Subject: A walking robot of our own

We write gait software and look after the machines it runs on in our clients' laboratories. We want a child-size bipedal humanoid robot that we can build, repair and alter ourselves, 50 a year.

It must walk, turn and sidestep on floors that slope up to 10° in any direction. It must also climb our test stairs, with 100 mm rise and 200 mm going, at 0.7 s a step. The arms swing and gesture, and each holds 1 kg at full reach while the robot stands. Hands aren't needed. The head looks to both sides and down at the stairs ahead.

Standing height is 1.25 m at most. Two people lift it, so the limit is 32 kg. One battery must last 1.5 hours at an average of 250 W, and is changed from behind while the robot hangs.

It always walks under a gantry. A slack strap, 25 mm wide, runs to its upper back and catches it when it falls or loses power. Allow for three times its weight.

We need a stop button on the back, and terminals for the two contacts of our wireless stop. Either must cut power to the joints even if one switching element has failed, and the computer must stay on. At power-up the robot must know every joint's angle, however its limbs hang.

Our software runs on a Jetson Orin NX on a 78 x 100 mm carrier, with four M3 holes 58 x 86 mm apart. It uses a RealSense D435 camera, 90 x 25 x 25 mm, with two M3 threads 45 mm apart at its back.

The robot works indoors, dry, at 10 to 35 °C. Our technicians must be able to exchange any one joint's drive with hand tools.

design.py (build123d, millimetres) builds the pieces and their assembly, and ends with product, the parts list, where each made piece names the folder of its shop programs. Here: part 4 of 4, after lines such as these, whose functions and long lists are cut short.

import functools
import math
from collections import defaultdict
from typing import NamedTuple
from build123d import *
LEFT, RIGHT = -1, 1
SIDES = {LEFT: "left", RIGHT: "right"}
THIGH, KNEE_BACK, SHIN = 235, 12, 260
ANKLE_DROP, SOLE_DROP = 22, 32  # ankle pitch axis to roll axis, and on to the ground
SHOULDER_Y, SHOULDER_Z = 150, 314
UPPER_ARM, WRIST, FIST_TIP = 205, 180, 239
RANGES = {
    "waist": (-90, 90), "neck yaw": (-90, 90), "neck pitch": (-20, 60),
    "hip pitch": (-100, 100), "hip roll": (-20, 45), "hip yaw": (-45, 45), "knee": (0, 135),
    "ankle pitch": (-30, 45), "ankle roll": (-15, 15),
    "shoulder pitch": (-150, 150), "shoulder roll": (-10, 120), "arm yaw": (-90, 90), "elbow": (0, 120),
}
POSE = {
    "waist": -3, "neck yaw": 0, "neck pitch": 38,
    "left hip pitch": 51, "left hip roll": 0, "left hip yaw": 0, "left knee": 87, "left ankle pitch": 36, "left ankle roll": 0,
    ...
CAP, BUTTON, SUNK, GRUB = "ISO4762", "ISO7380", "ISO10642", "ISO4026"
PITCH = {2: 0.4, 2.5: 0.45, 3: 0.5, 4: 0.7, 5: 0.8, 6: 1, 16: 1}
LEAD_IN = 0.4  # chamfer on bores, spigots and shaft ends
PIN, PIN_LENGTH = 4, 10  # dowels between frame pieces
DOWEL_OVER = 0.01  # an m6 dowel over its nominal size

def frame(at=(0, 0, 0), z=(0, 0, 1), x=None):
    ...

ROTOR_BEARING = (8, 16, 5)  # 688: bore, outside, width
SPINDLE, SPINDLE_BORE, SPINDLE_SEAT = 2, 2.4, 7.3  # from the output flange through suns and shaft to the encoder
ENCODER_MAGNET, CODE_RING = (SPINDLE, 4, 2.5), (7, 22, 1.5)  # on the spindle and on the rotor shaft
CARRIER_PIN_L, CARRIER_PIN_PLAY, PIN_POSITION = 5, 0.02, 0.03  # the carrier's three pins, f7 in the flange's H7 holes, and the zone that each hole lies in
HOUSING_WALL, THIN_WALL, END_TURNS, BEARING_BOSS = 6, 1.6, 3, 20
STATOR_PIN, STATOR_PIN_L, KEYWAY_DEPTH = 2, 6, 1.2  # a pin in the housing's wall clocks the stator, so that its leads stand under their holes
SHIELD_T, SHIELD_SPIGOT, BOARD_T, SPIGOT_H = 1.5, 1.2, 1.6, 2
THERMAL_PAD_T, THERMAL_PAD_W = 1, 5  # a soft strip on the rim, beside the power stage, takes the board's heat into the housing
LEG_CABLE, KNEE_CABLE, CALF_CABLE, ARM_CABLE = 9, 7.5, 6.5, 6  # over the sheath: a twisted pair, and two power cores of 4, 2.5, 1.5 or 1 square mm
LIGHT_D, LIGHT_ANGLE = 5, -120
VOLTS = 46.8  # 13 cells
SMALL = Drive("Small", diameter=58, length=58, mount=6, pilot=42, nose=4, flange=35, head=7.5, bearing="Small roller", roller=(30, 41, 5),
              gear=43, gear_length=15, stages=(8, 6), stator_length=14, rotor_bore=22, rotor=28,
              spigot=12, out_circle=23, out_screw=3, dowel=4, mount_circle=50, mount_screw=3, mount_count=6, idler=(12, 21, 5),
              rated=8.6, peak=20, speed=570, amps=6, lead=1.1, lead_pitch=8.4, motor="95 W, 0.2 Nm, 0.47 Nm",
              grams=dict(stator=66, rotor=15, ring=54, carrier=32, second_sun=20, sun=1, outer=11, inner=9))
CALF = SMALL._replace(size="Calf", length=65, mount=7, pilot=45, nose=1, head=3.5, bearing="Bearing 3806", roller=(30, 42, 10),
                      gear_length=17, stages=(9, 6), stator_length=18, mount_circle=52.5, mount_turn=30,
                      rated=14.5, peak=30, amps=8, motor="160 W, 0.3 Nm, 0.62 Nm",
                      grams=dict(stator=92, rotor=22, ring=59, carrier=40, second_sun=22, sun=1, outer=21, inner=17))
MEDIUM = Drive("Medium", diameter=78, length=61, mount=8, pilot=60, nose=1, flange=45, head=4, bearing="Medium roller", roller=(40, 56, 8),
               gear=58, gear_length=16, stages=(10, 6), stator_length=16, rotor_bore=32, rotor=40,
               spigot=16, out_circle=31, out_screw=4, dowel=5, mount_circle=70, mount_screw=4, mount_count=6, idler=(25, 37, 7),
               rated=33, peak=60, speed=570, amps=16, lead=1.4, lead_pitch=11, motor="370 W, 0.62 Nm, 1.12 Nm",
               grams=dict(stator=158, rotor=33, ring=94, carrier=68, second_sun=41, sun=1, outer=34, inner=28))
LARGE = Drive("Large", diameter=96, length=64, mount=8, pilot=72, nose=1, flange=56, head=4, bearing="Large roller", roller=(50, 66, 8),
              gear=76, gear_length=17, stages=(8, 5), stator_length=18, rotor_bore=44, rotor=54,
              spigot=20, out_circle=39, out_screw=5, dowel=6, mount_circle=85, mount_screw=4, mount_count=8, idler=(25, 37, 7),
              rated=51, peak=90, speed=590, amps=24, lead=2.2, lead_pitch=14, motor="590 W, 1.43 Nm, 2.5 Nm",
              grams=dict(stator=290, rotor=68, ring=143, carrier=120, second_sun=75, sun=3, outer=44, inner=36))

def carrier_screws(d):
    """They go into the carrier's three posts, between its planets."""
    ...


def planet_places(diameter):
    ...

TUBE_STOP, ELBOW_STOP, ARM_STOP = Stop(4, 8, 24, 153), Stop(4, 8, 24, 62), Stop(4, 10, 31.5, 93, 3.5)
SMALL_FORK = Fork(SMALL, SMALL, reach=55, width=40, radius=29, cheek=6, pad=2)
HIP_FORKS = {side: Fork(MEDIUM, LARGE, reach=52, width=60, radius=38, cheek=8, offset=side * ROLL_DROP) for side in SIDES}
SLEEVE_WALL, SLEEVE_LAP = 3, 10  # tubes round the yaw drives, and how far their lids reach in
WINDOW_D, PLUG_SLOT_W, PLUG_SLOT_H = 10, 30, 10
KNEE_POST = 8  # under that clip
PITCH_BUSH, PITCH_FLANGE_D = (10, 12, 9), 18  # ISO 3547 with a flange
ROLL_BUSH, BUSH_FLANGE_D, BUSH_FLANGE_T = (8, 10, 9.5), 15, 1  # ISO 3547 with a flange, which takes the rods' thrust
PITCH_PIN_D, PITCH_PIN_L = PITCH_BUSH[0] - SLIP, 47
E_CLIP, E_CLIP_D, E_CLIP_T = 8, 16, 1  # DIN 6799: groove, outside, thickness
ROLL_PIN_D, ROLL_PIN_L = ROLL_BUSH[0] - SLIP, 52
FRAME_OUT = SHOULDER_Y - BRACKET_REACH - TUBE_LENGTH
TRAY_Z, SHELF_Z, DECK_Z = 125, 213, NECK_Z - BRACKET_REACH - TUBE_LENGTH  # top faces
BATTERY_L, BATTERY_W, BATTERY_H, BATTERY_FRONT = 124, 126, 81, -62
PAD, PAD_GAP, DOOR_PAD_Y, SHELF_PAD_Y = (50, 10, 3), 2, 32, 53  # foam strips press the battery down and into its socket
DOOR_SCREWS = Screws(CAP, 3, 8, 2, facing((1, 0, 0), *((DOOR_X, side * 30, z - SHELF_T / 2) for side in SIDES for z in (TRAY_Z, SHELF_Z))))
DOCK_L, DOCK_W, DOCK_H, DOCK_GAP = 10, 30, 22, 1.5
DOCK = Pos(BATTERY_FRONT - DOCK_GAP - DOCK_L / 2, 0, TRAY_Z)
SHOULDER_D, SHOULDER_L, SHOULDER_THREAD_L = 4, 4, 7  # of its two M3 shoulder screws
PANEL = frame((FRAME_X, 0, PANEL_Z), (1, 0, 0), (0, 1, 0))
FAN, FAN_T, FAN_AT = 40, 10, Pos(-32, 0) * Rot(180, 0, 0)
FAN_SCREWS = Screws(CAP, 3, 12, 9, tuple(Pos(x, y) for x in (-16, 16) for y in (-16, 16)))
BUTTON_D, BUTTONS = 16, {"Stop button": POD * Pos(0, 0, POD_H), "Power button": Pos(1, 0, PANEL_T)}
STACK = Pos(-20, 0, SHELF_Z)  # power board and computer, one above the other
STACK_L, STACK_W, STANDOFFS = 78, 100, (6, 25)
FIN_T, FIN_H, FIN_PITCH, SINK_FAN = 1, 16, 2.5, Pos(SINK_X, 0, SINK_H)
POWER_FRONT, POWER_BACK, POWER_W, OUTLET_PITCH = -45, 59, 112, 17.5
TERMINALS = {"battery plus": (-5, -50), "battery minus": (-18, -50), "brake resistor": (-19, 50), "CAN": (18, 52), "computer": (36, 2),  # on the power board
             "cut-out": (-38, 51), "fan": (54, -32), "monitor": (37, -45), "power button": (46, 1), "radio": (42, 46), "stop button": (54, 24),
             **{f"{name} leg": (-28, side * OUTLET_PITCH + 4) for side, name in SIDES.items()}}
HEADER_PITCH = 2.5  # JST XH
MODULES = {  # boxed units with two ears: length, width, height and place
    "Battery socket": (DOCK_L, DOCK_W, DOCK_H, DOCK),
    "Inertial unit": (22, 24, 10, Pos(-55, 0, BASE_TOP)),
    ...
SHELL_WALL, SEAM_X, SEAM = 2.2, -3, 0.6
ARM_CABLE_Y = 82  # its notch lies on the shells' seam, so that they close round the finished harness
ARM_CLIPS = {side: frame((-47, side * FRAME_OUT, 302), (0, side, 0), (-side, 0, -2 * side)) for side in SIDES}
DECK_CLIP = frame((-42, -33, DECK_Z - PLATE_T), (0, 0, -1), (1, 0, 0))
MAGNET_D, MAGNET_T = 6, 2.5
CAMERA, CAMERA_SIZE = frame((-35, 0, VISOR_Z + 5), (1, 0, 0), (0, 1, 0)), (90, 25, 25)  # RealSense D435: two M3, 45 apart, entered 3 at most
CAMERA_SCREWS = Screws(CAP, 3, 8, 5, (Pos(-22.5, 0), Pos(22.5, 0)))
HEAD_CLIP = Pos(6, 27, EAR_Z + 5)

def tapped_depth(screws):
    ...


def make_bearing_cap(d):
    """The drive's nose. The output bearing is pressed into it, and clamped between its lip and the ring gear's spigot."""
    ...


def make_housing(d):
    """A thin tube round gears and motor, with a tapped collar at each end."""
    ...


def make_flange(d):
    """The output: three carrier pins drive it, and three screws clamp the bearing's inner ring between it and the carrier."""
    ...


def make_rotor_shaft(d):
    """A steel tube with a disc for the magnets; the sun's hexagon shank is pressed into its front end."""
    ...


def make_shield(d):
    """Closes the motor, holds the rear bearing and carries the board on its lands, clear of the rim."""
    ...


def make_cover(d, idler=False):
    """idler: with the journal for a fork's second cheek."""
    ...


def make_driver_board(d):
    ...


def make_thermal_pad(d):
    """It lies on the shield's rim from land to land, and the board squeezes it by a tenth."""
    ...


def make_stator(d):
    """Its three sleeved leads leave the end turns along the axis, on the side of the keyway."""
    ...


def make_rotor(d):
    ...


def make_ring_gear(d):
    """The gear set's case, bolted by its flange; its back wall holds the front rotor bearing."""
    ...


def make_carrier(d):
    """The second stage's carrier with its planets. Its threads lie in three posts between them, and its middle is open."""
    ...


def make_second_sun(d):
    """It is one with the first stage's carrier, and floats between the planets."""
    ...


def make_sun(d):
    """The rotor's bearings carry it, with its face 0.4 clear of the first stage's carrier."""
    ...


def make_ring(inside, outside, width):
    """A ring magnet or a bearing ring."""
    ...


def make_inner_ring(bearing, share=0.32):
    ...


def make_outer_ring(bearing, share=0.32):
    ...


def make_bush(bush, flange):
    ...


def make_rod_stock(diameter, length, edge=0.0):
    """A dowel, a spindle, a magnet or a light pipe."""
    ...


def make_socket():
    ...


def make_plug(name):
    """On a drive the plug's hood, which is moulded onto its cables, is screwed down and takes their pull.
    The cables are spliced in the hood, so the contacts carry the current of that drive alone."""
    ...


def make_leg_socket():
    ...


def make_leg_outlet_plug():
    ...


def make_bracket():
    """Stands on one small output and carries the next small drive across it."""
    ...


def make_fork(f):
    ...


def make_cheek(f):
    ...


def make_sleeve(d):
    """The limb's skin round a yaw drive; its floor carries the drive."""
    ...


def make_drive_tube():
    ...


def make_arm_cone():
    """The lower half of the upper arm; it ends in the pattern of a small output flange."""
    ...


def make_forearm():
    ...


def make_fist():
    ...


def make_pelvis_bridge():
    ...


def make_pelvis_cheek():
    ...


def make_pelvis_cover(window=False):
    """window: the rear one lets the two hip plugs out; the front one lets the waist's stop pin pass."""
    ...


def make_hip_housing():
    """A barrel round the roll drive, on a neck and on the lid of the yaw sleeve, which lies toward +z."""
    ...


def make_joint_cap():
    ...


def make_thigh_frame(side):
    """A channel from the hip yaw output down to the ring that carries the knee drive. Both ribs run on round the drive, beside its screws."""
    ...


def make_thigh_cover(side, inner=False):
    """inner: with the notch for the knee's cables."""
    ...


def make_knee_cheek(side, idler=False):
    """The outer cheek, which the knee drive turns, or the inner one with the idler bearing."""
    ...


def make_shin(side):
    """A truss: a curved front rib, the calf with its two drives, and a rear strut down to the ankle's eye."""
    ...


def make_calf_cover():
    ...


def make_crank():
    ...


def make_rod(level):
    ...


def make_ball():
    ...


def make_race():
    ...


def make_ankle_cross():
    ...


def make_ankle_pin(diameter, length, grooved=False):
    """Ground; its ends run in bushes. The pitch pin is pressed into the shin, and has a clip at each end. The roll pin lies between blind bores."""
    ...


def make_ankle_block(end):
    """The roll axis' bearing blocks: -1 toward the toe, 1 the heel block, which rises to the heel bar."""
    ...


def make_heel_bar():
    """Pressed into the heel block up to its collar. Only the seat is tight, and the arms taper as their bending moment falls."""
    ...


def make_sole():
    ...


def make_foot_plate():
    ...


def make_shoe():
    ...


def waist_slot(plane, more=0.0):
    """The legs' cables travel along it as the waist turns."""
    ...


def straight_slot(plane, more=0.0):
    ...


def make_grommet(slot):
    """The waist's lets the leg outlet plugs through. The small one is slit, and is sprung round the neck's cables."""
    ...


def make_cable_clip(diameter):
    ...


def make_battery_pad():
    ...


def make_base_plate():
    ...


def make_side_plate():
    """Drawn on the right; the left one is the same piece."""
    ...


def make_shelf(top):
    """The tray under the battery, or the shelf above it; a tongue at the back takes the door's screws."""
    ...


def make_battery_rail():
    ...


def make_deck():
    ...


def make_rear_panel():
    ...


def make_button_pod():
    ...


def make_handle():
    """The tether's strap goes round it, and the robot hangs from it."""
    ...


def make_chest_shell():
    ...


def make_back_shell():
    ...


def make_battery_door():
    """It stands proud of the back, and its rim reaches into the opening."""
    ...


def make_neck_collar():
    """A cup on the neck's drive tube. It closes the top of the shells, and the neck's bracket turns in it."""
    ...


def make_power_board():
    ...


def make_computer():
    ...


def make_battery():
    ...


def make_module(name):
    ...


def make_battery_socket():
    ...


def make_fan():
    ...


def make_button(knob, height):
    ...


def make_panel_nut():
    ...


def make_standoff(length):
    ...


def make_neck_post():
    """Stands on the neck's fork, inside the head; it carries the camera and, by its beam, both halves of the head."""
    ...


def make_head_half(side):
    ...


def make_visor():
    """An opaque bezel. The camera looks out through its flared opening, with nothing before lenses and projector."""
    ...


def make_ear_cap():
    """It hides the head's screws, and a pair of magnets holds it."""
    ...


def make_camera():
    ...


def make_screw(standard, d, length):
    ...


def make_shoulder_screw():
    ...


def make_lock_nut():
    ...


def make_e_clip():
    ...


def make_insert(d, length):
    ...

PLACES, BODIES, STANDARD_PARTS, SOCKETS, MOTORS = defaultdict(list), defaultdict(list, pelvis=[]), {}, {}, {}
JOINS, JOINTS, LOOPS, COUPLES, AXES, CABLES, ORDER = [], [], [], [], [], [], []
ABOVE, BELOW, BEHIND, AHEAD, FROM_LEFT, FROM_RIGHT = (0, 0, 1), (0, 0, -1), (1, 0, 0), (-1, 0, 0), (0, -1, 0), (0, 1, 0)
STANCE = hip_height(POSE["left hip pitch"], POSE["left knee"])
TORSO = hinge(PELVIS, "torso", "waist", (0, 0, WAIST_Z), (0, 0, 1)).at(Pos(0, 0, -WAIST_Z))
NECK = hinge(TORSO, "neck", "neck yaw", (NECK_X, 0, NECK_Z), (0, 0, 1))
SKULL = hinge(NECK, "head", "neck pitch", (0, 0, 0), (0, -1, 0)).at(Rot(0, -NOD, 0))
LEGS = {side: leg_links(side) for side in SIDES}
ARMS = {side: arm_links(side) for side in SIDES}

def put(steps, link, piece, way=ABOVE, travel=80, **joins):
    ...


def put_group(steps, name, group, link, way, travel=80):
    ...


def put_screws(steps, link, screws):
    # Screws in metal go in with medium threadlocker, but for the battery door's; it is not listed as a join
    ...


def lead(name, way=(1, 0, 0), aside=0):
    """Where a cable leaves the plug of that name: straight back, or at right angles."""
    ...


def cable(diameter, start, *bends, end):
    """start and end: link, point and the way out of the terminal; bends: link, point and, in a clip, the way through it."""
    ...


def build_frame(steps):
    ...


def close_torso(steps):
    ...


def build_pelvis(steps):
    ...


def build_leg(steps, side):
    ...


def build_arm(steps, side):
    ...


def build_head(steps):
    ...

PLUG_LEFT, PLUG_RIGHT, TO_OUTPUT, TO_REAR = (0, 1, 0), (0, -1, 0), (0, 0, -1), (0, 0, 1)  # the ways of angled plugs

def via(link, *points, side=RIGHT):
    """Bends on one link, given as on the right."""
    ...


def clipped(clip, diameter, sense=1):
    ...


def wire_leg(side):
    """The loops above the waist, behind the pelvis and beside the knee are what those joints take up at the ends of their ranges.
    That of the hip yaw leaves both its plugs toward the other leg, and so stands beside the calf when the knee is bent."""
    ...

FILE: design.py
def wire_arm(side):
    """The loop on the shoulder is long enough to wind round the drive tube, to either stop."""
    name, (shoulder, fork, upper, _), on = SIDES[side], ARMS[side], functools.partial(via, side=side)
    cable(ARM_CABLE, lead(f"{name} arm", ABOVE), *on(TORSO, (-68, 38, 247), (-29, 48, 260), (-22, 51, 272)), end=lead(f"{name} shoulder pitch", (0, side, 0)))
    cable(ARM_CABLE, lead(f"{name} shoulder pitch"), *on(TORSO, (-74, 36, 256), (-80, 61, 235), (-63, 88, 248)), clipped(TORSO.at(ARM_CLIPS[side]), ARM_CABLE, -side),
          *on(TORSO, (-40, 82, 328), (SEAM_X - 8, ARM_CABLE_Y, SHOULDER_Z + 48), (-18, 93, 384), (-51, 112, 385), (-57, 135, 372), (-34, 149, 356)), end=lead(f"{name} shoulder roll", TO_OUTPUT))
    to_the_plug = {LEFT: [(36, -17, -25)], RIGHT: [(22, -44, -11), (-20, -30, -13)]}[side]
    cable(ARM_CABLE, lead(f"{name} shoulder roll", TO_REAR), *on(shoulder, (45, -13, 24)), *on(fork, (58, 11, -14), (80, -3, -41)),
          *on(upper, (74, -16, -5), *to_the_plug), end=lead(f"{name} arm yaw", TO_OUTPUT))
    to_the_elbow = {LEFT: [(49, -17, -104)], RIGHT: [(-17, -31, -87), (39, -40, -85), (53, -30, -107)]}[side]
    cable(ARM_CABLE, lead(f"{name} arm yaw", TO_REAR), *on(upper, *to_the_elbow), end=lead(f"{name} elbow"))


def poles(count):
    return [HEADER_PITCH * (k - (count - 1) / 2) for k in range(count)]


def wire_torso():
    board, computer = (TORSO.at(STACK * Pos(0, 0, z + BOARD_T)) for z in (STANDOFFS[0], sum(STANDOFFS) + BOARD_T))
    panel, inside = TORSO.at(PANEL), functools.partial(via, TORSO)
    terminal = lambda name, pole=0: (board, (TERMINALS[name][0], TERMINALS[name][1] + pole, 0), ABOVE)
    port = lambda y: (computer, (-STACK_L / 2, y, 8), AHEAD)
    cable(ARM_CABLE, lead("trunk", BELOW), *inside((-78, 1, 191), (-81, 2, 127), (-64, -13, 108), (-24, -36, 116), (-1, -43, 116), (30, -36, 114)), end=lead("waist", PLUG_RIGHT))
    cable(ARM_CABLE, lead("trunk", ABOVE), *inside((-81, 0, 279)), end=lead("neck yaw"))
    cable(ARM_CABLE, lead("neck yaw", PLUG_LEFT), *inside((-31, 38, 305), (6, 46, 290), (33, 20, 292), (37, 0, 321), (30, 2, 363)), *via(NECK, (39, 11, 1), (30, 16, 27)),
          end=lead("neck pitch", PLUG_LEFT))
    cable(3, port(-8), *inside((-86, -18, 284)), clipped(TORSO.at(DECK_CLIP), 3), *inside((-1, -37, 283), (28, -14, 285), (38, -7, 320), (34, -4, 364)),
          *via(NECK, (37, 3, 1), (24, 6, 26)), *via(SKULL, (29, 7, 55), (31, 25, 105)), clipped(SKULL.at(HEAD_CLIP), 3, -1), end=(SKULL.at(CAMERA), (36, 0, 0), ABOVE))
    cable(5, (TORSO.at(DOCK), (0, 7, DOCK_H), ABOVE), *inside((-70, -5, 175), (-78, -33, 200), (-77, -53, 232), (-44, -55, 251)), end=terminal("battery plus"))
    cable(5, (TORSO.at(DOCK), (0, -7, DOCK_H), ABOVE), *inside((-70, -20, 175), (-75, -75, 201), (-67, -71, 236), (-49, -57, 240)), end=terminal("battery minus"))
    resistor, sink_fan = TORSO.at(MODULES["Brake resistor"][3]), computer.at(Pos(0, 0, -BOARD_T) * SINK_FAN)
    for pole in poles(2):
        cable(2, terminal("computer", pole), end=(computer.at(Pos(0, pole)), (*TERMINALS["computer"], -BOARD_T), BELOW))
        cable(1.5, terminal("fan", pole), end=(panel.at(FAN_AT), (pole, 19, FAN_T), ABOVE))
        cable(1.5, (computer, (STACK_L / 2 - 5, pole, 0), ABOVE), *via(computer.at(Pos(0, pole)), (34, 0, 22)), end=(sink_fan, (FAN / 2, pole, FAN_T / 2), BEHIND))
        cable(1.5, terminal("power button", pole), *inside((24, 1 + pole, 250)), end=(panel.at(BUTTONS["Power button"]), (pole, 0, -22), BELOW))
        cable(2, terminal("brake resistor", pole), *via(TORSO.at(Pos(1.5 * pole, 0, -pole)), (-46, 55, 236), (-61, 70, 234), (-46, 90, 203), (-25, 89, 157), (-8, 80, 112)),
              end=(resistor, (8, pole, 4), BEHIND))
    cable(3, terminal("cut-out"), *inside((-62, 63, 240), (-63, 86, 225), (-43, 84, 179), (-21, 78, 121)), end=(resistor, (8, -12, 4), BEHIND))  # two cores
    for pole in poles(4):  # two wires for each channel of the stop
        cable(1.5, terminal("radio", pole), *inside((16 + pole, 52 + pole, 237)), end=(TORSO, (12 + pole, FRAME_OUT, 240), FROM_LEFT))
        cable(1.5, terminal("stop button", pole), *inside((36, 31 + pole, 250)), end=(panel.at(BUTTONS["Stop button"]), (pole, 0, -22), BELOW))
    cable(3, terminal("monitor"), end=(computer, (*TERMINALS["monitor"], -BOARD_T), BELOW))
    cable(3, terminal("CAN"), *inside((-4, 37, 239), (-6, -39, 238)), end=(TORSO, (-6, -FRAME_OUT, 240), FROM_RIGHT))
    for side, name in SIDES.items():  # USB to the CAN interface and the radio receiver, and each leg's bus from its hood to its header
        cable(3, port(28 * side), *inside((-86, 39, 277), (-48, 42, 301), (-3, 38, 265), side=side), end=(TORSO, (10, side * FRAME_OUT, 251), (0, -side, 0)))
        cable(2, lead(f"{name} leg", ABOVE), *inside((-66, side * OUTLET_PITCH + 2, 240)), end=terminal(f"{name} leg"))
    cable(3, port(10), *inside((-87, 8, 240), (-87, 7, 197), (-82, 8, 128), (-64, -5, 99)), end=(TORSO.at(MODULES["Inertial unit"][3]), (0, 0, 10), ABOVE))


def build_robot():
    build_frame(ORDER)
    build_pelvis(ORDER)
    close_torso(ORDER)
    for side in SIDES:
        build_leg(ORDER, side)
        wire_leg(side)
    for side in SIDES:
        build_arm(ORDER, side)
        wire_arm(side)
    build_head(ORDER)
    wire_torso()
    put(ORDER, TORSO.at(Pos(BATTERY_FRONT, 0, TRAY_Z)), "Battery", BEHIND, 160)
    door = put(group := [], TORSO, "Battery door")
    for side in SIDES:
        rib = frame((BATTERY_FRONT + BATTERY_L + PAD_GAP, side * DOOR_PAD_Y, TRAY_Z + BATTERY_H / 2), AHEAD, ABOVE)
        put(group, TORSO.at(rib), "Battery pad", glue=door)
    put_group(ORDER, "door", group, TORSO, BEHIND)
    put_screws(ORDER, TORSO, DOOR_SCREWS)


def stride(seconds, left, right, swing, **others):
    """One moment of the gait. left, right: each ankle's place ahead of the hip and above its standing height; swing: the left arm's."""
    angles = {"waist": -swing / 4, **{name.replace("_", " "): angle for name, angle in others.items()}}
    thigh, set_back = math.hypot(THIGH, KNEE_BACK), math.degrees(math.atan2(KNEE_BACK, THIGH))
    for side, (ahead, lift) in ((LEFT, left), (RIGHT, right)):
        down = STANCE - ANKLE_DROP - SOLE_DROP - lift
        reach, lean = math.hypot(ahead, down), math.degrees(math.atan2(ahead, down))
        hip = lean + math.degrees(math.acos((thigh ** 2 + reach ** 2 - SHIN ** 2) / (2 * thigh * reach))) + set_back
        shin = math.degrees(math.acos((SHIN ** 2 + reach ** 2 - thigh ** 2) / (2 * SHIN * reach))) - lean
        limb = {"hip pitch": hip, "knee": hip + shin, "ankle pitch": min(shin, RANGES["ankle pitch"][1] - 1), "hip roll": 0, "hip yaw": 0, "ankle roll": 0,
                "shoulder pitch": -side * swing, "shoulder roll": 12, "arm yaw": 0, "elbow": 60 - side * swing / 2}
        angles = {**{f"{SIDES[side]} {joint}": angle for joint, angle in limb.items()}, **angles}
    return {"move": {joint: round(angle - POSE[joint], 2) for joint, angle in angles.items()}, "seconds": seconds}


# ---------------------------------------------------------------- the list of pieces

AL6061, AL7075, STAINLESS = "aluminium 6061-T6", "aluminium 7075-T6", "stainless steel 303"
BLACK, RED, BLACK_NYLON, SILVER = "#262628 black anodised", "#c9382b red anodised", "#2c2b2d plastic", "#b9b4ae paint"


def made(material, finish, *names):
    return {name: {"folder": name.lower().replace(" ", "_"), "material": material, "finish": finish} for name in names}


def bought(name, material, finish, grams, *threads):
    return {"bought": name, "material": material, "finish": finish, "grams": grams, **({"threads": list(threads)} if threads else {})}


def thread(d, start, end, male=False):
    return {"male": male, "d": d, "pitch": PITCH[d], "from": start, "to": end}


def drive_pieces(d):
    motor = f"frameless servo motor {d.stator} x {d.stator_length}, 48 V {d.motor} at {d.amps} A, with keyway and thermistor"
    gears = f"two-stage planetary reducer set {d.gear} x {d.gear_length} with flange and hollow suns, {math.prod(d.stages)}:1, {d.peak} Nm"
    kind = "double-row angular contact ball bearing 3806," if d is CALF else "crossed roller bearing"
    bearing, posts = "sealed {} {}x{}x{}".format(kind, *d.roller), carrier_screws(d)
    pieces = {
        "stator": bought(motor, "electrical steel M270-35A", "copper", d.grams["stator"]),
        "rotor": bought(motor, "steel", "nickel", d.grams["rotor"]),
        "ring gear": bought(gears, "steel", "steel", d.grams["ring"]),
        "carrier": bought(gears, "steel", "steel", d.grams["carrier"],
                          *(thread(posts.d, seat.position, seat.position - (0, 0, d.gear_length - 7.2)) for seat in posts.seats)),
        "second sun": bought(gears, "steel", "steel", d.grams["second_sun"]),
        "sun": bought(gears, "steel", "steel", d.grams["sun"]),
    }
    own = {**{f"{d.size} {name}": piece for name, piece in pieces.items()},
           **{f"{d.bearing} {ring} ring": bought(bearing, "bearing steel 100Cr6", "steel", d.grams[ring]) for ring in ("outer", "inner")},
           **made(AL7075, BLACK, f"{d.size} bearing cap", f"{d.size} flange"),
           **made(AL6061, BLACK, f"{d.size} housing"), **made(STAINLESS, "steel", f"{d.size} rotor shaft"),
           f"Spindle {d.spindle:g}": bought(f"ground stainless shaft {SPINDLE} f8 x {d.spindle:g}", STAINLESS, "steel", 1.1)}
    return own if d.kin is not d else {
        **own, **made(AL6061, BLACK, *(f"{d.size} {name}" for name in ("shield", "cover", "idler cover"))), **made("FR4", "green plastic", f"{d.size} driver board"),
        f"{d.size} thermal pad": bought(f"self-adhesive thermal pad {THERMAL_PAD_T} mm, 5 W/mK, insulating, die-cut to an arc of {d.stator} mm", "silicone", "grey rubber", 1)}


def flange_tolerances(d):
    """The three pin holes are reamed in one set-up, true to the output face and the bearing's seat."""
    holes = [place * Pos(0, 0, CARRIER_PIN_L / 2 - d.gear_front) for place in planet_places(d.out_circle)]
    return {"general": "ISO 2768-mK", "datums": [(d.spigot / 2 + 1, 0, 0), (d.roller[0] / 2, 0, -d.head - d.roller[2] / 2)],
            "features": [{"at": hole.position, "size": "H7", "position": PIN_POSITION} for hole in holes]}


KNEE_PIECES = {LEFT: ("Thigh frame", "Knee cheek", "Knee idler cheek"), RIGHT: ("Right thigh frame", "Right knee cheek", "Right knee idler cheek")}
PIECES = {
    **drive_pieces(SMALL), **drive_pieces(CALF), **drive_pieces(MEDIUM), **drive_pieces(LARGE),
    **made(AL7075, BLACK, "Bracket", "Fork", "Idler cheek", "Pelvis bridge", "Pelvis cheek", "Left hip fork", "Right hip fork", "Left hip cheek", "Right hip cheek",
           "Hip housing", *KNEE_PIECES[LEFT], *KNEE_PIECES[RIGHT], "Left shin", "Right shin", "Crank", "Ankle cross", "Toe block", "Foot plate"),
    **made(AL7075, RED, "Long rod", "Short rod", "Heel block"),
    **made(AL6061, BLACK, "Hip sleeve", "Arm sleeve", "Arm cone", "Drive tube", "Base plate", "Side plate", "Battery tray", "Battery rail", "Shelf", "Deck", "Rear panel"),
    **made(AL6061, "aluminium", "Handle"),
    **made("alloy steel 42CrMo4", "blackened steel", "Ankle pitch pin", "Ankle roll pin", "Heel bar"),
    **made("PA12", SILVER, "Chest shell", "Back shell"),
    **made("PA12", "#9b9da3 paint", "Head left half", "Head right half"),
    **made("PA12", "#94675b paint", "Ear cap"),
    **made("PA12", "#4a4744 paint", "Battery door"),
    **made("PA12", BLACK_NYLON, "Forearm", "Fist", "Neck post", "Neck collar", "Front pelvis cover", "Rear pelvis cover", "Joint cap", "Thigh cover left half", "Thigh cover right half",
           "Left inner thigh cover", "Right inner thigh cover", "Calf cover", "Shoe", "Grommet", "Waist grommet", "Button pod"),
    **made("resin", "#17161a plastic", "Visor"),
    **made("rubber", "black rubber", "Sole"),
    **made("FR4", "green plastic", "Power board"),
    **{f"Bearing {number} {ring} ring": {"bought": f"BEARING {number}"} for number in (688, 6801, 6805) for ring in ("outer", "inner")},
    "Lock nut M5": {"bought": "ISO7040 M5"},
    "E-clip 8": {"bought": f"DIN6799 {E_CLIP}", "finish": "blackened steel"},
    "Encoder magnet": bought("ring magnet {}x{}x{}, NdFeB N42SH, magnetised across its diameter".format(*ENCODER_MAGNET), "steel", "nickel", 0.2),
    "Code ring": bought("bonded ring magnet {}x{}x{}, eight poles".format(*CODE_RING), "PA6", "dark grey plastic", 1.8),
    "Ear magnet": {"bought": f"MAGNET {MAGNET_D}x{MAGNET_T}"},
    "Roll bush": bought("flanged plain bush PAF08095, 8x10x9.5, steel lined with PTFE", "steel", "steel", 2.6),
    "Pitch bush": bought("flanged plain bush PAF10090, 10x12x9, steel lined with PTFE", "steel", "steel", 3.3),
    "Rod bearing race": bought("spherical plain bearing GE6-FW 6x16x9", "steel", "steel", 3),
    "Rod bearing ball": bought("spherical plain bearing GE6-FW 6x16x9", "steel", "steel", 5),
    "Socket": bought("board socket XT30PW (2+2), 60 V 15 A, 30 A peak", "PA6", "black plastic", 2),
    "Plug": bought("keyed cable plug XT30 (2+2) in the harness's moulded hood, 60 V 15 A, 30 A peak", "PA6", "black plastic", 4),
    "Drive plug": bought("keyed cable plug XT30 (2+2) in the harness's moulded hood with screw ears, 60 V 15 A, 30 A peak", "PA6", "black plastic", 6.5),
    "Trunk plug": bought("keyed cable plug XT30 (2+2), turned over in the harness's moulded hood with screw ears, 60 V 15 A, 30 A peak", "PA6", "black plastic", 6.5),
    "Leg plug": bought("keyed cable plug XT30 (2+2) in the leg harness's moulded hood with screw ears and a 60 A splice, 60 V 15 A, 30 A peak", "PA6", "black plastic", 12),
    "Leg socket": bought("board socket XT60PW-F, 60 V 30 A, 60 A peak", "PA6", "yellow plastic", 4),
    "Leg outlet plug": bought("keyed cable plug XT60 in the leg harness's moulded hood, 60 V 30 A, 60 A peak", "PA6", "yellow plastic", 8),
    **{f"Cable clip {d}": bought(f"nylon P-clip for {d} mm cable", "PA6", "black plastic", 0.3) for d in (3, ARM_CABLE, CALF_CABLE, LEG_CABLE)},
    "Battery pad": bought("self-adhesive EPDM foam strip {}x{}x{}, faced with PTFE slip tape".format(*PAD), "foam", "black rubber", 0.2),
    "Light pipe": bought("light pipe 5 x 6, green", "PC", "#4dff9a plastic", 0.2),
    "Light window": bought("indicator lens 10 x 3, green", "PC", "#4dff9a plastic", 0.3),
    "Battery": bought("lithium-ion battery pack 13S2P 46.8 V 9 Ah, 70 A, 120 A peak, with sunk contacts, protection board and thermistor", "ABS", "dark grey plastic", 2400),
    "Battery socket": bought("floating blind-mate battery socket with two 5 mm pins, 60 V 70 A, 120 A peak", "PA6", "yellow plastic", 18),
    "Shoulder screw": bought(f"shoulder screw {SHOULDER_D} x {SHOULDER_L}, M3", "steel", "blackened steel", 1.6, thread(3, (0, 0, 0), (0, 0, -SHOULDER_THREAD_L), True)),
    "Brake resistor": bought("flat wirewound braking resistor 3.3 ohm, 60 W on a heat sink, with a thermal cut-out that opens at 120 C", "aluminium", "aluminium", 17),
    "Computer": bought("computer Jetson Orin NX on its carrier with heat sink and fan outlet, 12 V 25 W", "aluminium", "dark grey paint", 190,
                       *(thread(3, seat.position, seat.position - (0, 0, tapped_depth(FAN_SCREWS))) for seat in FAN_SCREWS.on(SINK_FAN).seats)),
    "Inertial unit": bought("inertial measurement unit, USB 5 V 0.3 W", "aluminium", "orange paint", 15),
    "CAN interface": bought("six-channel CAN interface, USB 5 V 1 W", "ABS", "black plastic", 35),
    "Radio receiver": bought("radio receiver 2.4 GHz with two wireless stop contacts, USB 5 V 0.5 W", "ABS", "black plastic", 20),
    "Camera": bought("depth camera RealSense D435, USB 5 V 3.5 W", "aluminium", "aluminium", 72,
                     *(thread(3, seat.position, seat.position - (0, 0, tapped_depth(CAMERA_SCREWS))) for seat in CAMERA_SCREWS.seats)),
    "Fan": bought("fan 40 x 10, 12 V 1 W", "PBT-GF30", "black plastic", 14),
    "Stop button": bought("latching emergency stop switch 16 mm with 40 mm knob, two contacts normally closed, 24 V 1 A", "PA6", "red plastic", 25, thread(BUTTON_D, (0, 0, 0), (0, 0, -14), True)),
    "Power button": bought("latching push switch 16 mm, 60 V 1 A", "steel", "steel", 14, thread(BUTTON_D, (0, 0, 0), (0, 0, -14), True)),
    "Panel nut": bought("panel nut M16x1", "brass", "nickel", 3, thread(BUTTON_D, (0, 0, 0), (0, 0, 3))),
    **{f"Standoff {length}": bought(f"hexagon standoff M3 x {length}, male and female", "brass", "brass", length / 5,
                                    thread(3, (0, 0, 0), (0, 0, -5), True), thread(3, (0, 0, length), (0, 0, length - 5.2))) for length in (*STANDOFFS, KNEE_POST)},
}


def copies(piece, shape):
    return [place * shape for place in PLACES[piece]]


if __name__ == "__main__":
    build_robot()
    assembly = Compound(children=[
        *copies("Small stator", make_stator(SMALL)),  # Small stator
        *copies("Small rotor", make_rotor(SMALL)),  # Small rotor
        *copies("Small ring gear", make_ring_gear(SMALL)),  # Small ring gear
        *copies("Small carrier", make_carrier(SMALL)),  # Small carrier
        *copies("Small second sun", make_second_sun(SMALL)),  # Small second sun
        *copies("Small sun", make_sun(SMALL)),  # Small sun
        *copies("Small roller outer ring", make_outer_ring(SMALL.roller, 0.48)),  # Small roller outer ring
        *copies("Small roller inner ring", make_inner_ring(SMALL.roller, 0.48)),  # Small roller inner ring
        *copies("Small bearing cap", make_bearing_cap(SMALL)),  # Small bearing cap

        *copies("Small housing", make_housing(SMALL)),  # Small housing
        *copies("Small shield", make_shield(SMALL)),  # Small shield
        *copies("Small cover", make_cover(SMALL)),  # Small cover
        *copies("Small idler cover", make_cover(SMALL, idler=True)),  # Small idler cover
        *copies("Small flange", make_flange(SMALL)),  # Small flange
        *copies("Small rotor shaft", make_rotor_shaft(SMALL)),  # Small rotor shaft
        *copies("Small driver board", make_driver_board(SMALL)),  # Small driver board
        *copies("Small thermal pad", make_thermal_pad(SMALL)),  # Small thermal pad
        *copies("Calf stator", make_stator(CALF)),  # Calf stator
        *copies("Calf rotor", make_rotor(CALF)),  # Calf rotor
        *copies("Calf ring gear", make_ring_gear(CALF)),  # Calf ring gear
        *copies("Calf carrier", make_carrier(CALF)),  # Calf carrier
        *copies("Calf second sun", make_second_sun(CALF)),  # Calf second sun
        *copies("Calf sun", make_sun(CALF)),  # Calf sun
        *copies("Bearing 3806 outer ring", make_outer_ring(CALF.roller, 0.48)),  # Bearing 3806 outer ring
        *copies("Bearing 3806 inner ring", make_inner_ring(CALF.roller, 0.48)),  # Bearing 3806 inner ring
        *copies("Calf bearing cap", make_bearing_cap(CALF)),  # Calf bearing cap
        *copies("Calf flange", make_flange(CALF)),  # Calf flange
        *copies("Calf housing", make_housing(CALF)),  # Calf housing
        *copies("Calf rotor shaft", make_rotor_shaft(CALF)),  # Calf rotor shaft
        *copies("Medium stator", make_stator(MEDIUM)),  # Medium stator
        *copies("Medium rotor", make_rotor(MEDIUM)),  # Medium rotor
        *copies("Medium ring gear", make_ring_gear(MEDIUM)),  # Medium ring gear
        *copies("Medium carrier", make_carrier(MEDIUM)),  # Medium carrier
        *copies("Medium second sun", make_second_sun(MEDIUM)),  # Medium second sun
        *copies("Medium sun", make_sun(MEDIUM)),  # Medium sun
        *copies("Medium roller outer ring", make_outer_ring(MEDIUM.roller, 0.48)),  # Medium roller outer ring
        *copies("Medium roller inner ring", make_inner_ring(MEDIUM.roller, 0.48)),  # Medium roller inner ring
        *copies("Medium bearing cap", make_bearing_cap(MEDIUM)),  # Medium bearing cap
        *copies("Medium housing", make_housing(MEDIUM)),  # Medium housing
        *copies("Medium shield", make_shield(MEDIUM)),  # Medium shield
        *copies("Medium cover", make_cover(MEDIUM)),  # Medium cover
        *copies("Medium idler cover", make_cover(MEDIUM, idler=True)),  # Medium idler cover
        *copies("Medium flange", make_flange(MEDIUM)),  # Medium flange
        *copies("Medium rotor shaft", make_rotor_shaft(MEDIUM)),  # Medium rotor shaft
        *copies("Medium driver board", make_driver_board(MEDIUM)),  # Medium driver board
        *copies("Medium thermal pad", make_thermal_pad(MEDIUM)),  # Medium thermal pad
        *copies("Large stator", make_stator(LARGE)),  # Large stator
        *copies("Large rotor", make_rotor(LARGE)),  # Large rotor
        *copies("Large ring gear", make_ring_gear(LARGE)),  # Large ring gear
        *copies("Large carrier", make_carrier(LARGE)),  # Large carrier
        *copies("Large second sun", make_second_sun(LARGE)),  # Large second sun
        *copies("Large sun", make_sun(LARGE)),  # Large sun
        *copies("Large roller outer ring", make_outer_ring(LARGE.roller, 0.48)),  # Large roller outer ring
        *copies("Large roller inner ring", make_inner_ring(LARGE.roller, 0.48)),  # Large roller inner ring
        *copies("Large bearing cap", make_bearing_cap(LARGE)),  # Large bearing cap
        *copies("Large housing", make_housing(LARGE)),  # Large housing
        *copies("Large shield", make_shield(LARGE)),  # Large shield
        *copies("Large cover", make_cover(LARGE)),  # Large cover
        *copies("Large idler cover", make_cover(LARGE, idler=True)),  # Large idler cover
        *copies("Large flange", make_flange(LARGE)),  # Large flange
        *copies("Large rotor shaft", make_rotor_shaft(LARGE)),  # Large rotor shaft
        *copies("Large driver board", make_driver_board(LARGE)),  # Large driver board
        *copies("Large thermal pad", make_thermal_pad(LARGE)),  # Large thermal pad
        *copies("Bracket", make_bracket()),  # Bracket
        *copies("Fork", make_fork(SMALL_FORK)),  # Fork
        *copies("Idler cheek", make_cheek(SMALL_FORK)),  # Idler cheek
        *copies("Pelvis bridge", make_pelvis_bridge()),  # Pelvis bridge
        *copies("Pelvis cheek", make_pelvis_cheek()),  # Pelvis cheek
        *copies("Left hip fork", make_fork(HIP_FORKS[LEFT])),  # Left hip fork
        *copies("Right hip fork", make_fork(HIP_FORKS[RIGHT])),  # Right hip fork
        *copies("Left hip cheek", make_cheek(HIP_FORKS[LEFT])),  # Left hip cheek
        *copies("Right hip cheek", make_cheek(HIP_FORKS[RIGHT])),  # Right hip cheek
        *copies("Hip housing", make_hip_housing()),  # Hip housing
        *copies("Thigh frame", make_thigh_frame(LEFT)),  # Thigh frame
        *copies("Right thigh frame", make_thigh_frame(RIGHT)),  # Right thigh frame
        *copies("Knee cheek", make_knee_cheek(LEFT)),  # Knee cheek
        *copies("Right knee cheek", make_knee_cheek(RIGHT)),  # Right knee cheek
        *copies("Knee idler cheek", make_knee_cheek(LEFT, idler=True)),  # Knee idler cheek
        *copies("Right knee idler cheek", make_knee_cheek(RIGHT, idler=True)),  # Right knee idler cheek
        *copies("Left shin", make_shin(LEFT)),  # Left shin
        *copies("Right shin", make_shin(RIGHT)),  # Right shin
        *copies("Crank", make_crank()),  # Crank
        *copies("Ankle cross", make_ankle_cross()),  # Ankle cross
        *copies("Toe block", make_ankle_block(-1)),  # Toe block
        *copies("Foot plate", make_foot_plate()),  # Foot plate
        *copies("Long rod", make_rod("upper")),  # Long rod
        *copies("Short rod", make_rod("lower")),  # Short rod
        *copies("Heel block", make_ankle_block(1)),  # Heel block
        *copies("Hip sleeve", make_sleeve(MEDIUM)),  # Hip sleeve
        *copies("Arm sleeve", make_sleeve(SMALL)),  # Arm sleeve
        *copies("Arm cone", make_arm_cone()),  # Arm cone
        *copies("Drive tube", make_drive_tube()),  # Drive tube
        *copies("Base plate", make_base_plate()),  # Base plate
        *copies("Side plate", make_side_plate()),  # Side plate
        *copies("Battery tray", make_shelf(TRAY_Z)),  # Battery tray
        *copies("Battery rail", make_battery_rail()),  # Battery rail
        *copies("Shelf", make_shelf(SHELF_Z)),  # Shelf
        *copies("Deck", make_deck()),  # Deck
        *copies("Rear panel", make_rear_panel()),  # Rear panel
        *copies("Button pod", make_button_pod()),  # Button pod
        *copies("Handle", make_handle()),  # Handle
        *copies("Ankle pitch pin", make_ankle_pin(PITCH_PIN_D, PITCH_PIN_L, grooved=True)),  # Ankle pitch pin
        *copies("Ankle roll pin", make_ankle_pin(ROLL_PIN_D, ROLL_PIN_L)),  # Ankle roll pin
        *copies("Heel bar", make_heel_bar()),  # Heel bar
        *copies("Chest shell", make_chest_shell()),  # Chest shell
        *copies("Back shell", make_back_shell()),  # Back shell
        *copies("Head left half", make_head_half(LEFT)),  # Head left half
        *copies("Head right half", make_head_half(RIGHT)),  # Head right half
        *copies("Ear cap", make_ear_cap()),  # Ear cap
        *copies("Battery door", make_battery_door()),  # Battery door
        *copies("Forearm", make_forearm()),  # Forearm
        *copies("Fist", make_fist()),  # Fist
        *copies("Neck post", make_neck_post()),  # Neck post
        *copies("Neck collar", make_neck_collar()),  # Neck collar
        *copies("Front pelvis cover", make_pelvis_cover()),  # Front pelvis cover
        *copies("Rear pelvis cover", make_pelvis_cover(window=True)),  # Rear pelvis cover
        *copies("Joint cap", make_joint_cap()),  # Joint cap
        *copies("Thigh cover left half", make_thigh_cover(LEFT)),  # Thigh cover left half
        *copies("Thigh cover right half", make_thigh_cover(RIGHT)),  # Thigh cover right half
        *copies("Left inner thigh cover", make_thigh_cover(RIGHT, inner=True)),  # Left inner thigh cover
        *copies("Right inner thigh cover", make_thigh_cover(LEFT, inner=True)),  # Right inner thigh cover
        *copies("Calf cover", make_calf_cover()),  # Calf cover
        *copies("Shoe", make_shoe()),  # Shoe
        *copies("Grommet", make_grommet(straight_slot)),  # Grommet
        *copies("Waist grommet", make_grommet(waist_slot)),  # Waist grommet
        *copies("Visor", make_visor()),  # Visor
        *copies("Sole", make_sole()),  # Sole
        *copies("Power board", make_power_board()),  # Power board
        *copies("Bearing 688 outer ring", make_outer_ring(ROTOR_BEARING)),  # Bearing 688 outer ring
        *copies("Bearing 688 inner ring", make_inner_ring(ROTOR_BEARING)),  # Bearing 688 inner ring
        *copies("Bearing 6801 outer ring", make_outer_ring(SMALL.idler)),  # Bearing 6801 outer ring
        *copies("Bearing 6801 inner ring", make_inner_ring(SMALL.idler)),  # Bearing 6801 inner ring
        *copies("Bearing 6805 outer ring", make_outer_ring(LARGE.idler)),  # Bearing 6805 outer ring
        *copies("Bearing 6805 inner ring", make_inner_ring(LARGE.idler)),  # Bearing 6805 inner ring
        *copies("Encoder magnet", make_ring(*ENCODER_MAGNET)),  # Encoder magnet
        *copies("Code ring", make_ring(*CODE_RING)),  # Code ring
        *copies("Spindle 42", make_rod_stock(SPINDLE - 0.02, SMALL.spindle)),  # Spindle 42
        *copies("Spindle 45", make_rod_stock(SPINDLE - 0.02, MEDIUM.spindle)),  # Spindle 45
        *copies("Spindle 48", make_rod_stock(SPINDLE - 0.02, LARGE.spindle)),  # Spindle 48
        *copies("Ear magnet", make_rod_stock(MAGNET_D, MAGNET_T)),  # Ear magnet
        *copies("Roll bush", make_bush(ROLL_BUSH, BUSH_FLANGE_D)),  # Roll bush
        *copies("Pitch bush", make_bush(PITCH_BUSH, PITCH_FLANGE_D)),  # Pitch bush
        *copies("Rod bearing race", make_race()),  # Rod bearing race
        *copies("Rod bearing ball", make_ball()),  # Rod bearing ball
        *copies("Socket", make_socket()),  # Socket
        *copies("Plug", make_plug("Plug")),  # Plug
        *copies("Drive plug", make_plug("Drive plug")),  # Drive plug
        *copies("Trunk plug", make_plug("Trunk plug")),  # Trunk plug
        *copies("Leg plug", make_plug("Leg plug")),  # Leg plug
        *copies("Leg socket", make_leg_socket()),  # Leg socket
        *copies("Leg outlet plug", make_leg_outlet_plug()),  # Leg outlet plug
        *copies("Cable clip 3", make_cable_clip(3)),  # Cable clip 3
        *copies("Cable clip 6", make_cable_clip(ARM_CABLE)),  # Cable clip 6
        *copies("Cable clip 6.5", make_cable_clip(CALF_CABLE)),  # Cable clip 6.5
        *copies("Cable clip 9", make_cable_clip(LEG_CABLE)),  # Cable clip 9
        *copies("Battery pad", make_battery_pad()),  # Battery pad
        *copies("Light pipe", make_rod_stock(LIGHT_D, HOUSING_WALL)),  # Light pipe
        *copies("Light window", make_rod_stock(WINDOW_D, SLEEVE_WALL, LEAD_IN)),  # Light window
        *copies("Battery", make_battery()),  # Battery
        *copies("Battery socket", make_battery_socket()),  # Battery socket
        *copies("Computer", make_computer()),  # Computer
        *copies("Inertial unit", make_module("Inertial unit")),  # Inertial unit
        *copies("CAN interface", make_module("CAN interface")),  # CAN interface
        *copies("Radio receiver", make_module("Radio receiver")),  # Radio receiver
        *copies("Brake resistor", make_module("Brake resistor")),  # Brake resistor
        *copies("Camera", make_camera()),  # Camera
        *copies("Fan", make_fan()),  # Fan
        *copies("Stop button", make_button(40, 20)),  # Stop button
        *copies("Power button", make_button(19, 4)),  # Power button
        *copies("Panel nut", make_panel_nut()),  # Panel nut
        *copies("Standoff 6", make_standoff(STANDOFFS[0])),  # Standoff 6
        *copies("Standoff 25", make_standoff(STANDOFFS[1])),  # Standoff 25
        *copies("Standoff 8", make_standoff(KNEE_POST)),  # Standoff 8
        *copies("Button screw M3x8", make_screw(BUTTON, 3, 8)),  # Button screw M3x8
        *copies("Button screw M4x16", make_screw(BUTTON, 4, 16)),  # Button screw M4x16
        *copies("Cap screw M2x5", make_screw(CAP, 2, 5)),  # Cap screw M2x5
        *copies("Cap screw M2x8", make_screw(CAP, 2, 8)),  # Cap screw M2x8
        *copies("Cap screw M2.5x10", make_screw(CAP, 2.5, 10)),  # Cap screw M2.5x10
        *copies("Cap screw M2.5x16", make_screw(CAP, 2.5, 16)),  # Cap screw M2.5x16
        *copies("Cap screw M3x6", make_screw(CAP, 3, 6)),  # Cap screw M3x6
        *copies("Cap screw M3x8", make_screw(CAP, 3, 8)),  # Cap screw M3x8
        *copies("Cap screw M3x10", make_screw(CAP, 3, 10)),  # Cap screw M3x10
        *copies("Cap screw M3x12", make_screw(CAP, 3, 12)),  # Cap screw M3x12
        *copies("Cap screw M3x16", make_screw(CAP, 3, 16)),  # Cap screw M3x16
        *copies("Cap screw M3x18", make_screw(CAP, 3, 18)),  # Cap screw M3x18
        *copies("Cap screw M4x10", make_screw(CAP, 4, 10)),  # Cap screw M4x10
        *copies("Cap screw M4x12", make_screw(CAP, 4, 12)),  # Cap screw M4x12
        *copies("Cap screw M4x16", make_screw(CAP, 4, 16)),  # Cap screw M4x16
        *copies("Cap screw M4x30", make_screw(CAP, 4, 30)),  # Cap screw M4x30
        *copies("Cap screw M5x12", make_screw(CAP, 5, 12)),  # Cap screw M5x12
        *copies("Cap screw M5x16", make_screw(CAP, 5, 16)),  # Cap screw M5x16
        *copies("Cap screw M6x18", make_screw(CAP, 6, 18)),  # Cap screw M6x18
        *copies("Countersunk screw M3x8", make_screw(SUNK, 3, 8)),  # Countersunk screw M3x8
        *copies("Countersunk screw M5x16", make_screw(SUNK, 5, 16)),  # Countersunk screw M5x16
        *copies("Dowel 4", make_rod_stock(4 + DOWEL_OVER, PIN_LENGTH, LEAD_IN)),  # Dowel 4
        *copies("Dowel 5", make_rod_stock(5 + DOWEL_OVER, PIN_LENGTH, LEAD_IN)),  # Dowel 5
        *copies("Dowel 6", make_rod_stock(6 + DOWEL_OVER, PIN_LENGTH, LEAD_IN)),  # Dowel 6
        *copies("Short dowel 2", make_rod_stock(STATOR_PIN, STATOR_PIN_L, 0.2)),  # Short dowel 2
        *copies("Short dowel 4", make_rod_stock(4 + DOWEL_OVER, TUBE_STOP.length, LEAD_IN)),  # Short dowel 4
        *copies("Shoulder screw", make_shoulder_screw()),  # Shoulder screw
        *copies("Lock nut M5", make_lock_nut()),  # Lock nut M5
        *copies("Insert M3", make_insert(3, 6)),  # Insert M3
        *copies("Insert M5", make_insert(5, 8)),  # Insert M5
        *copies("Set screw M4x4", make_screw(GRUB, 4, 4)),  # Set screw M4x4
        *copies("E-clip 8", make_e_clip()),  # E-clip 8
    ])

    product = {
        "name": "Child-size biped humanoid robot",
        "yearly": 50,
        "pieces": {**PIECES, **STANDARD_PARTS},
        "bodies": BODIES,
        "joins": JOINS,
        "tolerances": {f"{d.size} flange": flange_tolerances(d) for d in (SMALL, CALF, MEDIUM, LARGE)},
        "joints": JOINTS,
        "loops": LOOPS,
        "couples": COUPLES,
        "drives": AXES,
        "balances": True,
        "tools": [{"on": f"Fist-{k}", "at": ARMS[side][-1].point(0, 0, 24 - FIST_TIP), "payload_kg": 1} for k, side in enumerate(SIDES, 1)],
        # Rails. Battery, 46.8 V, 70 A, 120 A peak: floating blind-mate socket, two leads to the power board, main fuse of 70 A.
        #   Drive rail, 46.8 V: through two switches in series, each with a soft start, to five fused outlets, 30 A (60 peak) for each leg, 10 A for each arm and the trunk.
        #   A driver takes from the rail only the power that its motor uses, and limits that current: large 16 A, medium 9, calf 5, small 2.5; a leg 60 in all.
        #   The computer adds up the currents that the drivers report, and keeps the sum under 120 A.
        #   Braking charges the pack; above 57.5 V the board's chopper passes it by a 5 A time-lag fuse and two leads to the brake resistor on the right side plate.
        #   12 V, 3 A: the board's converter, started by the power button, for computer, rear fan and stop loops. Its input is damped and clamped,
        #   and it runs down to 19 V. The fan on the computer's heat sink has two leads to the computer's carrier.
        #   5 V: the computer's USB, for CAN interface, inertial unit, radio receiver and camera.
        # Stop. Two channels, each a contact of the stop button and one of the receiver in series, each with its own switch. Any contact opens
        #   the drive rail, and the computer stays on. At each start it opens the receiver's contacts in turn, and checks both switches by the monitor cable,
        #   which also brings it the voltages of pack and chopper. The brake resistor's thermal cut-out lies in one channel, by a cable of two cores.
        # Motors. Each has its driver board, with current shunts and thermistor input, behind it, and three leads through the shield. No brakes.
        #   Two encoders on that board: one reads the rotor, the other the output by its spindle, so each joint knows its angle as soon as it has power.
        # Chains of power and CAN. Leg: hip pitch, hip roll, hip yaw, knee, upper and lower ankle drive.
        #   Arm: shoulder pitch, shoulder roll, arm yaw, elbow. Trunk: waist; neck yaw, neck pitch.
        #   Power cores: 4 square mm down to the hip yaw, 2.5 to the knee, 1.5 to the ankle drives, 1 in arms and trunk.
        #   Each has two power cores and a twisted pair, with 120 ohms in its last plug; drawn as one round cable
        "cables": CABLES,
        "order": ORDER,
        "show": [
            stride(0.7, (0, 1), (20, 100), 0, neck_pitch=40),
            stride(0.6, (-25, 1), (170, 75), 25, neck_pitch=30),
            stride(0.7, (-170, 45), (50, 1), 15, neck_pitch=20, neck_yaw=-25),
            stride(0.6, (20, 100), (0, 1), 0, neck_pitch=15, neck_yaw=0),
            stride(0.6, (170, 75), (-25, 1), -25, neck_pitch=5, left_hip_roll=8, left_hip_yaw=15, left_ankle_roll=-8),
            stride(0.9, (20, 1), (20, 1), 0, neck_pitch=-5, neck_yaw=45, waist=25, left_shoulder_pitch=100, left_shoulder_roll=50, left_arm_yaw=30, left_elbow=90),
            stride(0.5, (20, 1), (20, 1), 0, neck_yaw=45, waist=25, left_shoulder_pitch=100, left_shoulder_roll=50, left_arm_yaw=-30, left_elbow=60),
            stride(0.9, (40, 1), (-60, 60), 5, neck_pitch=30, neck_yaw=0),
            {"move": dict.fromkeys(POSE, 0), "seconds": 0.6},
        ],
        "spec": {"grams": 25000, "volts": VOLTS, "watts": 250, "run_hours": 1.5},
    }
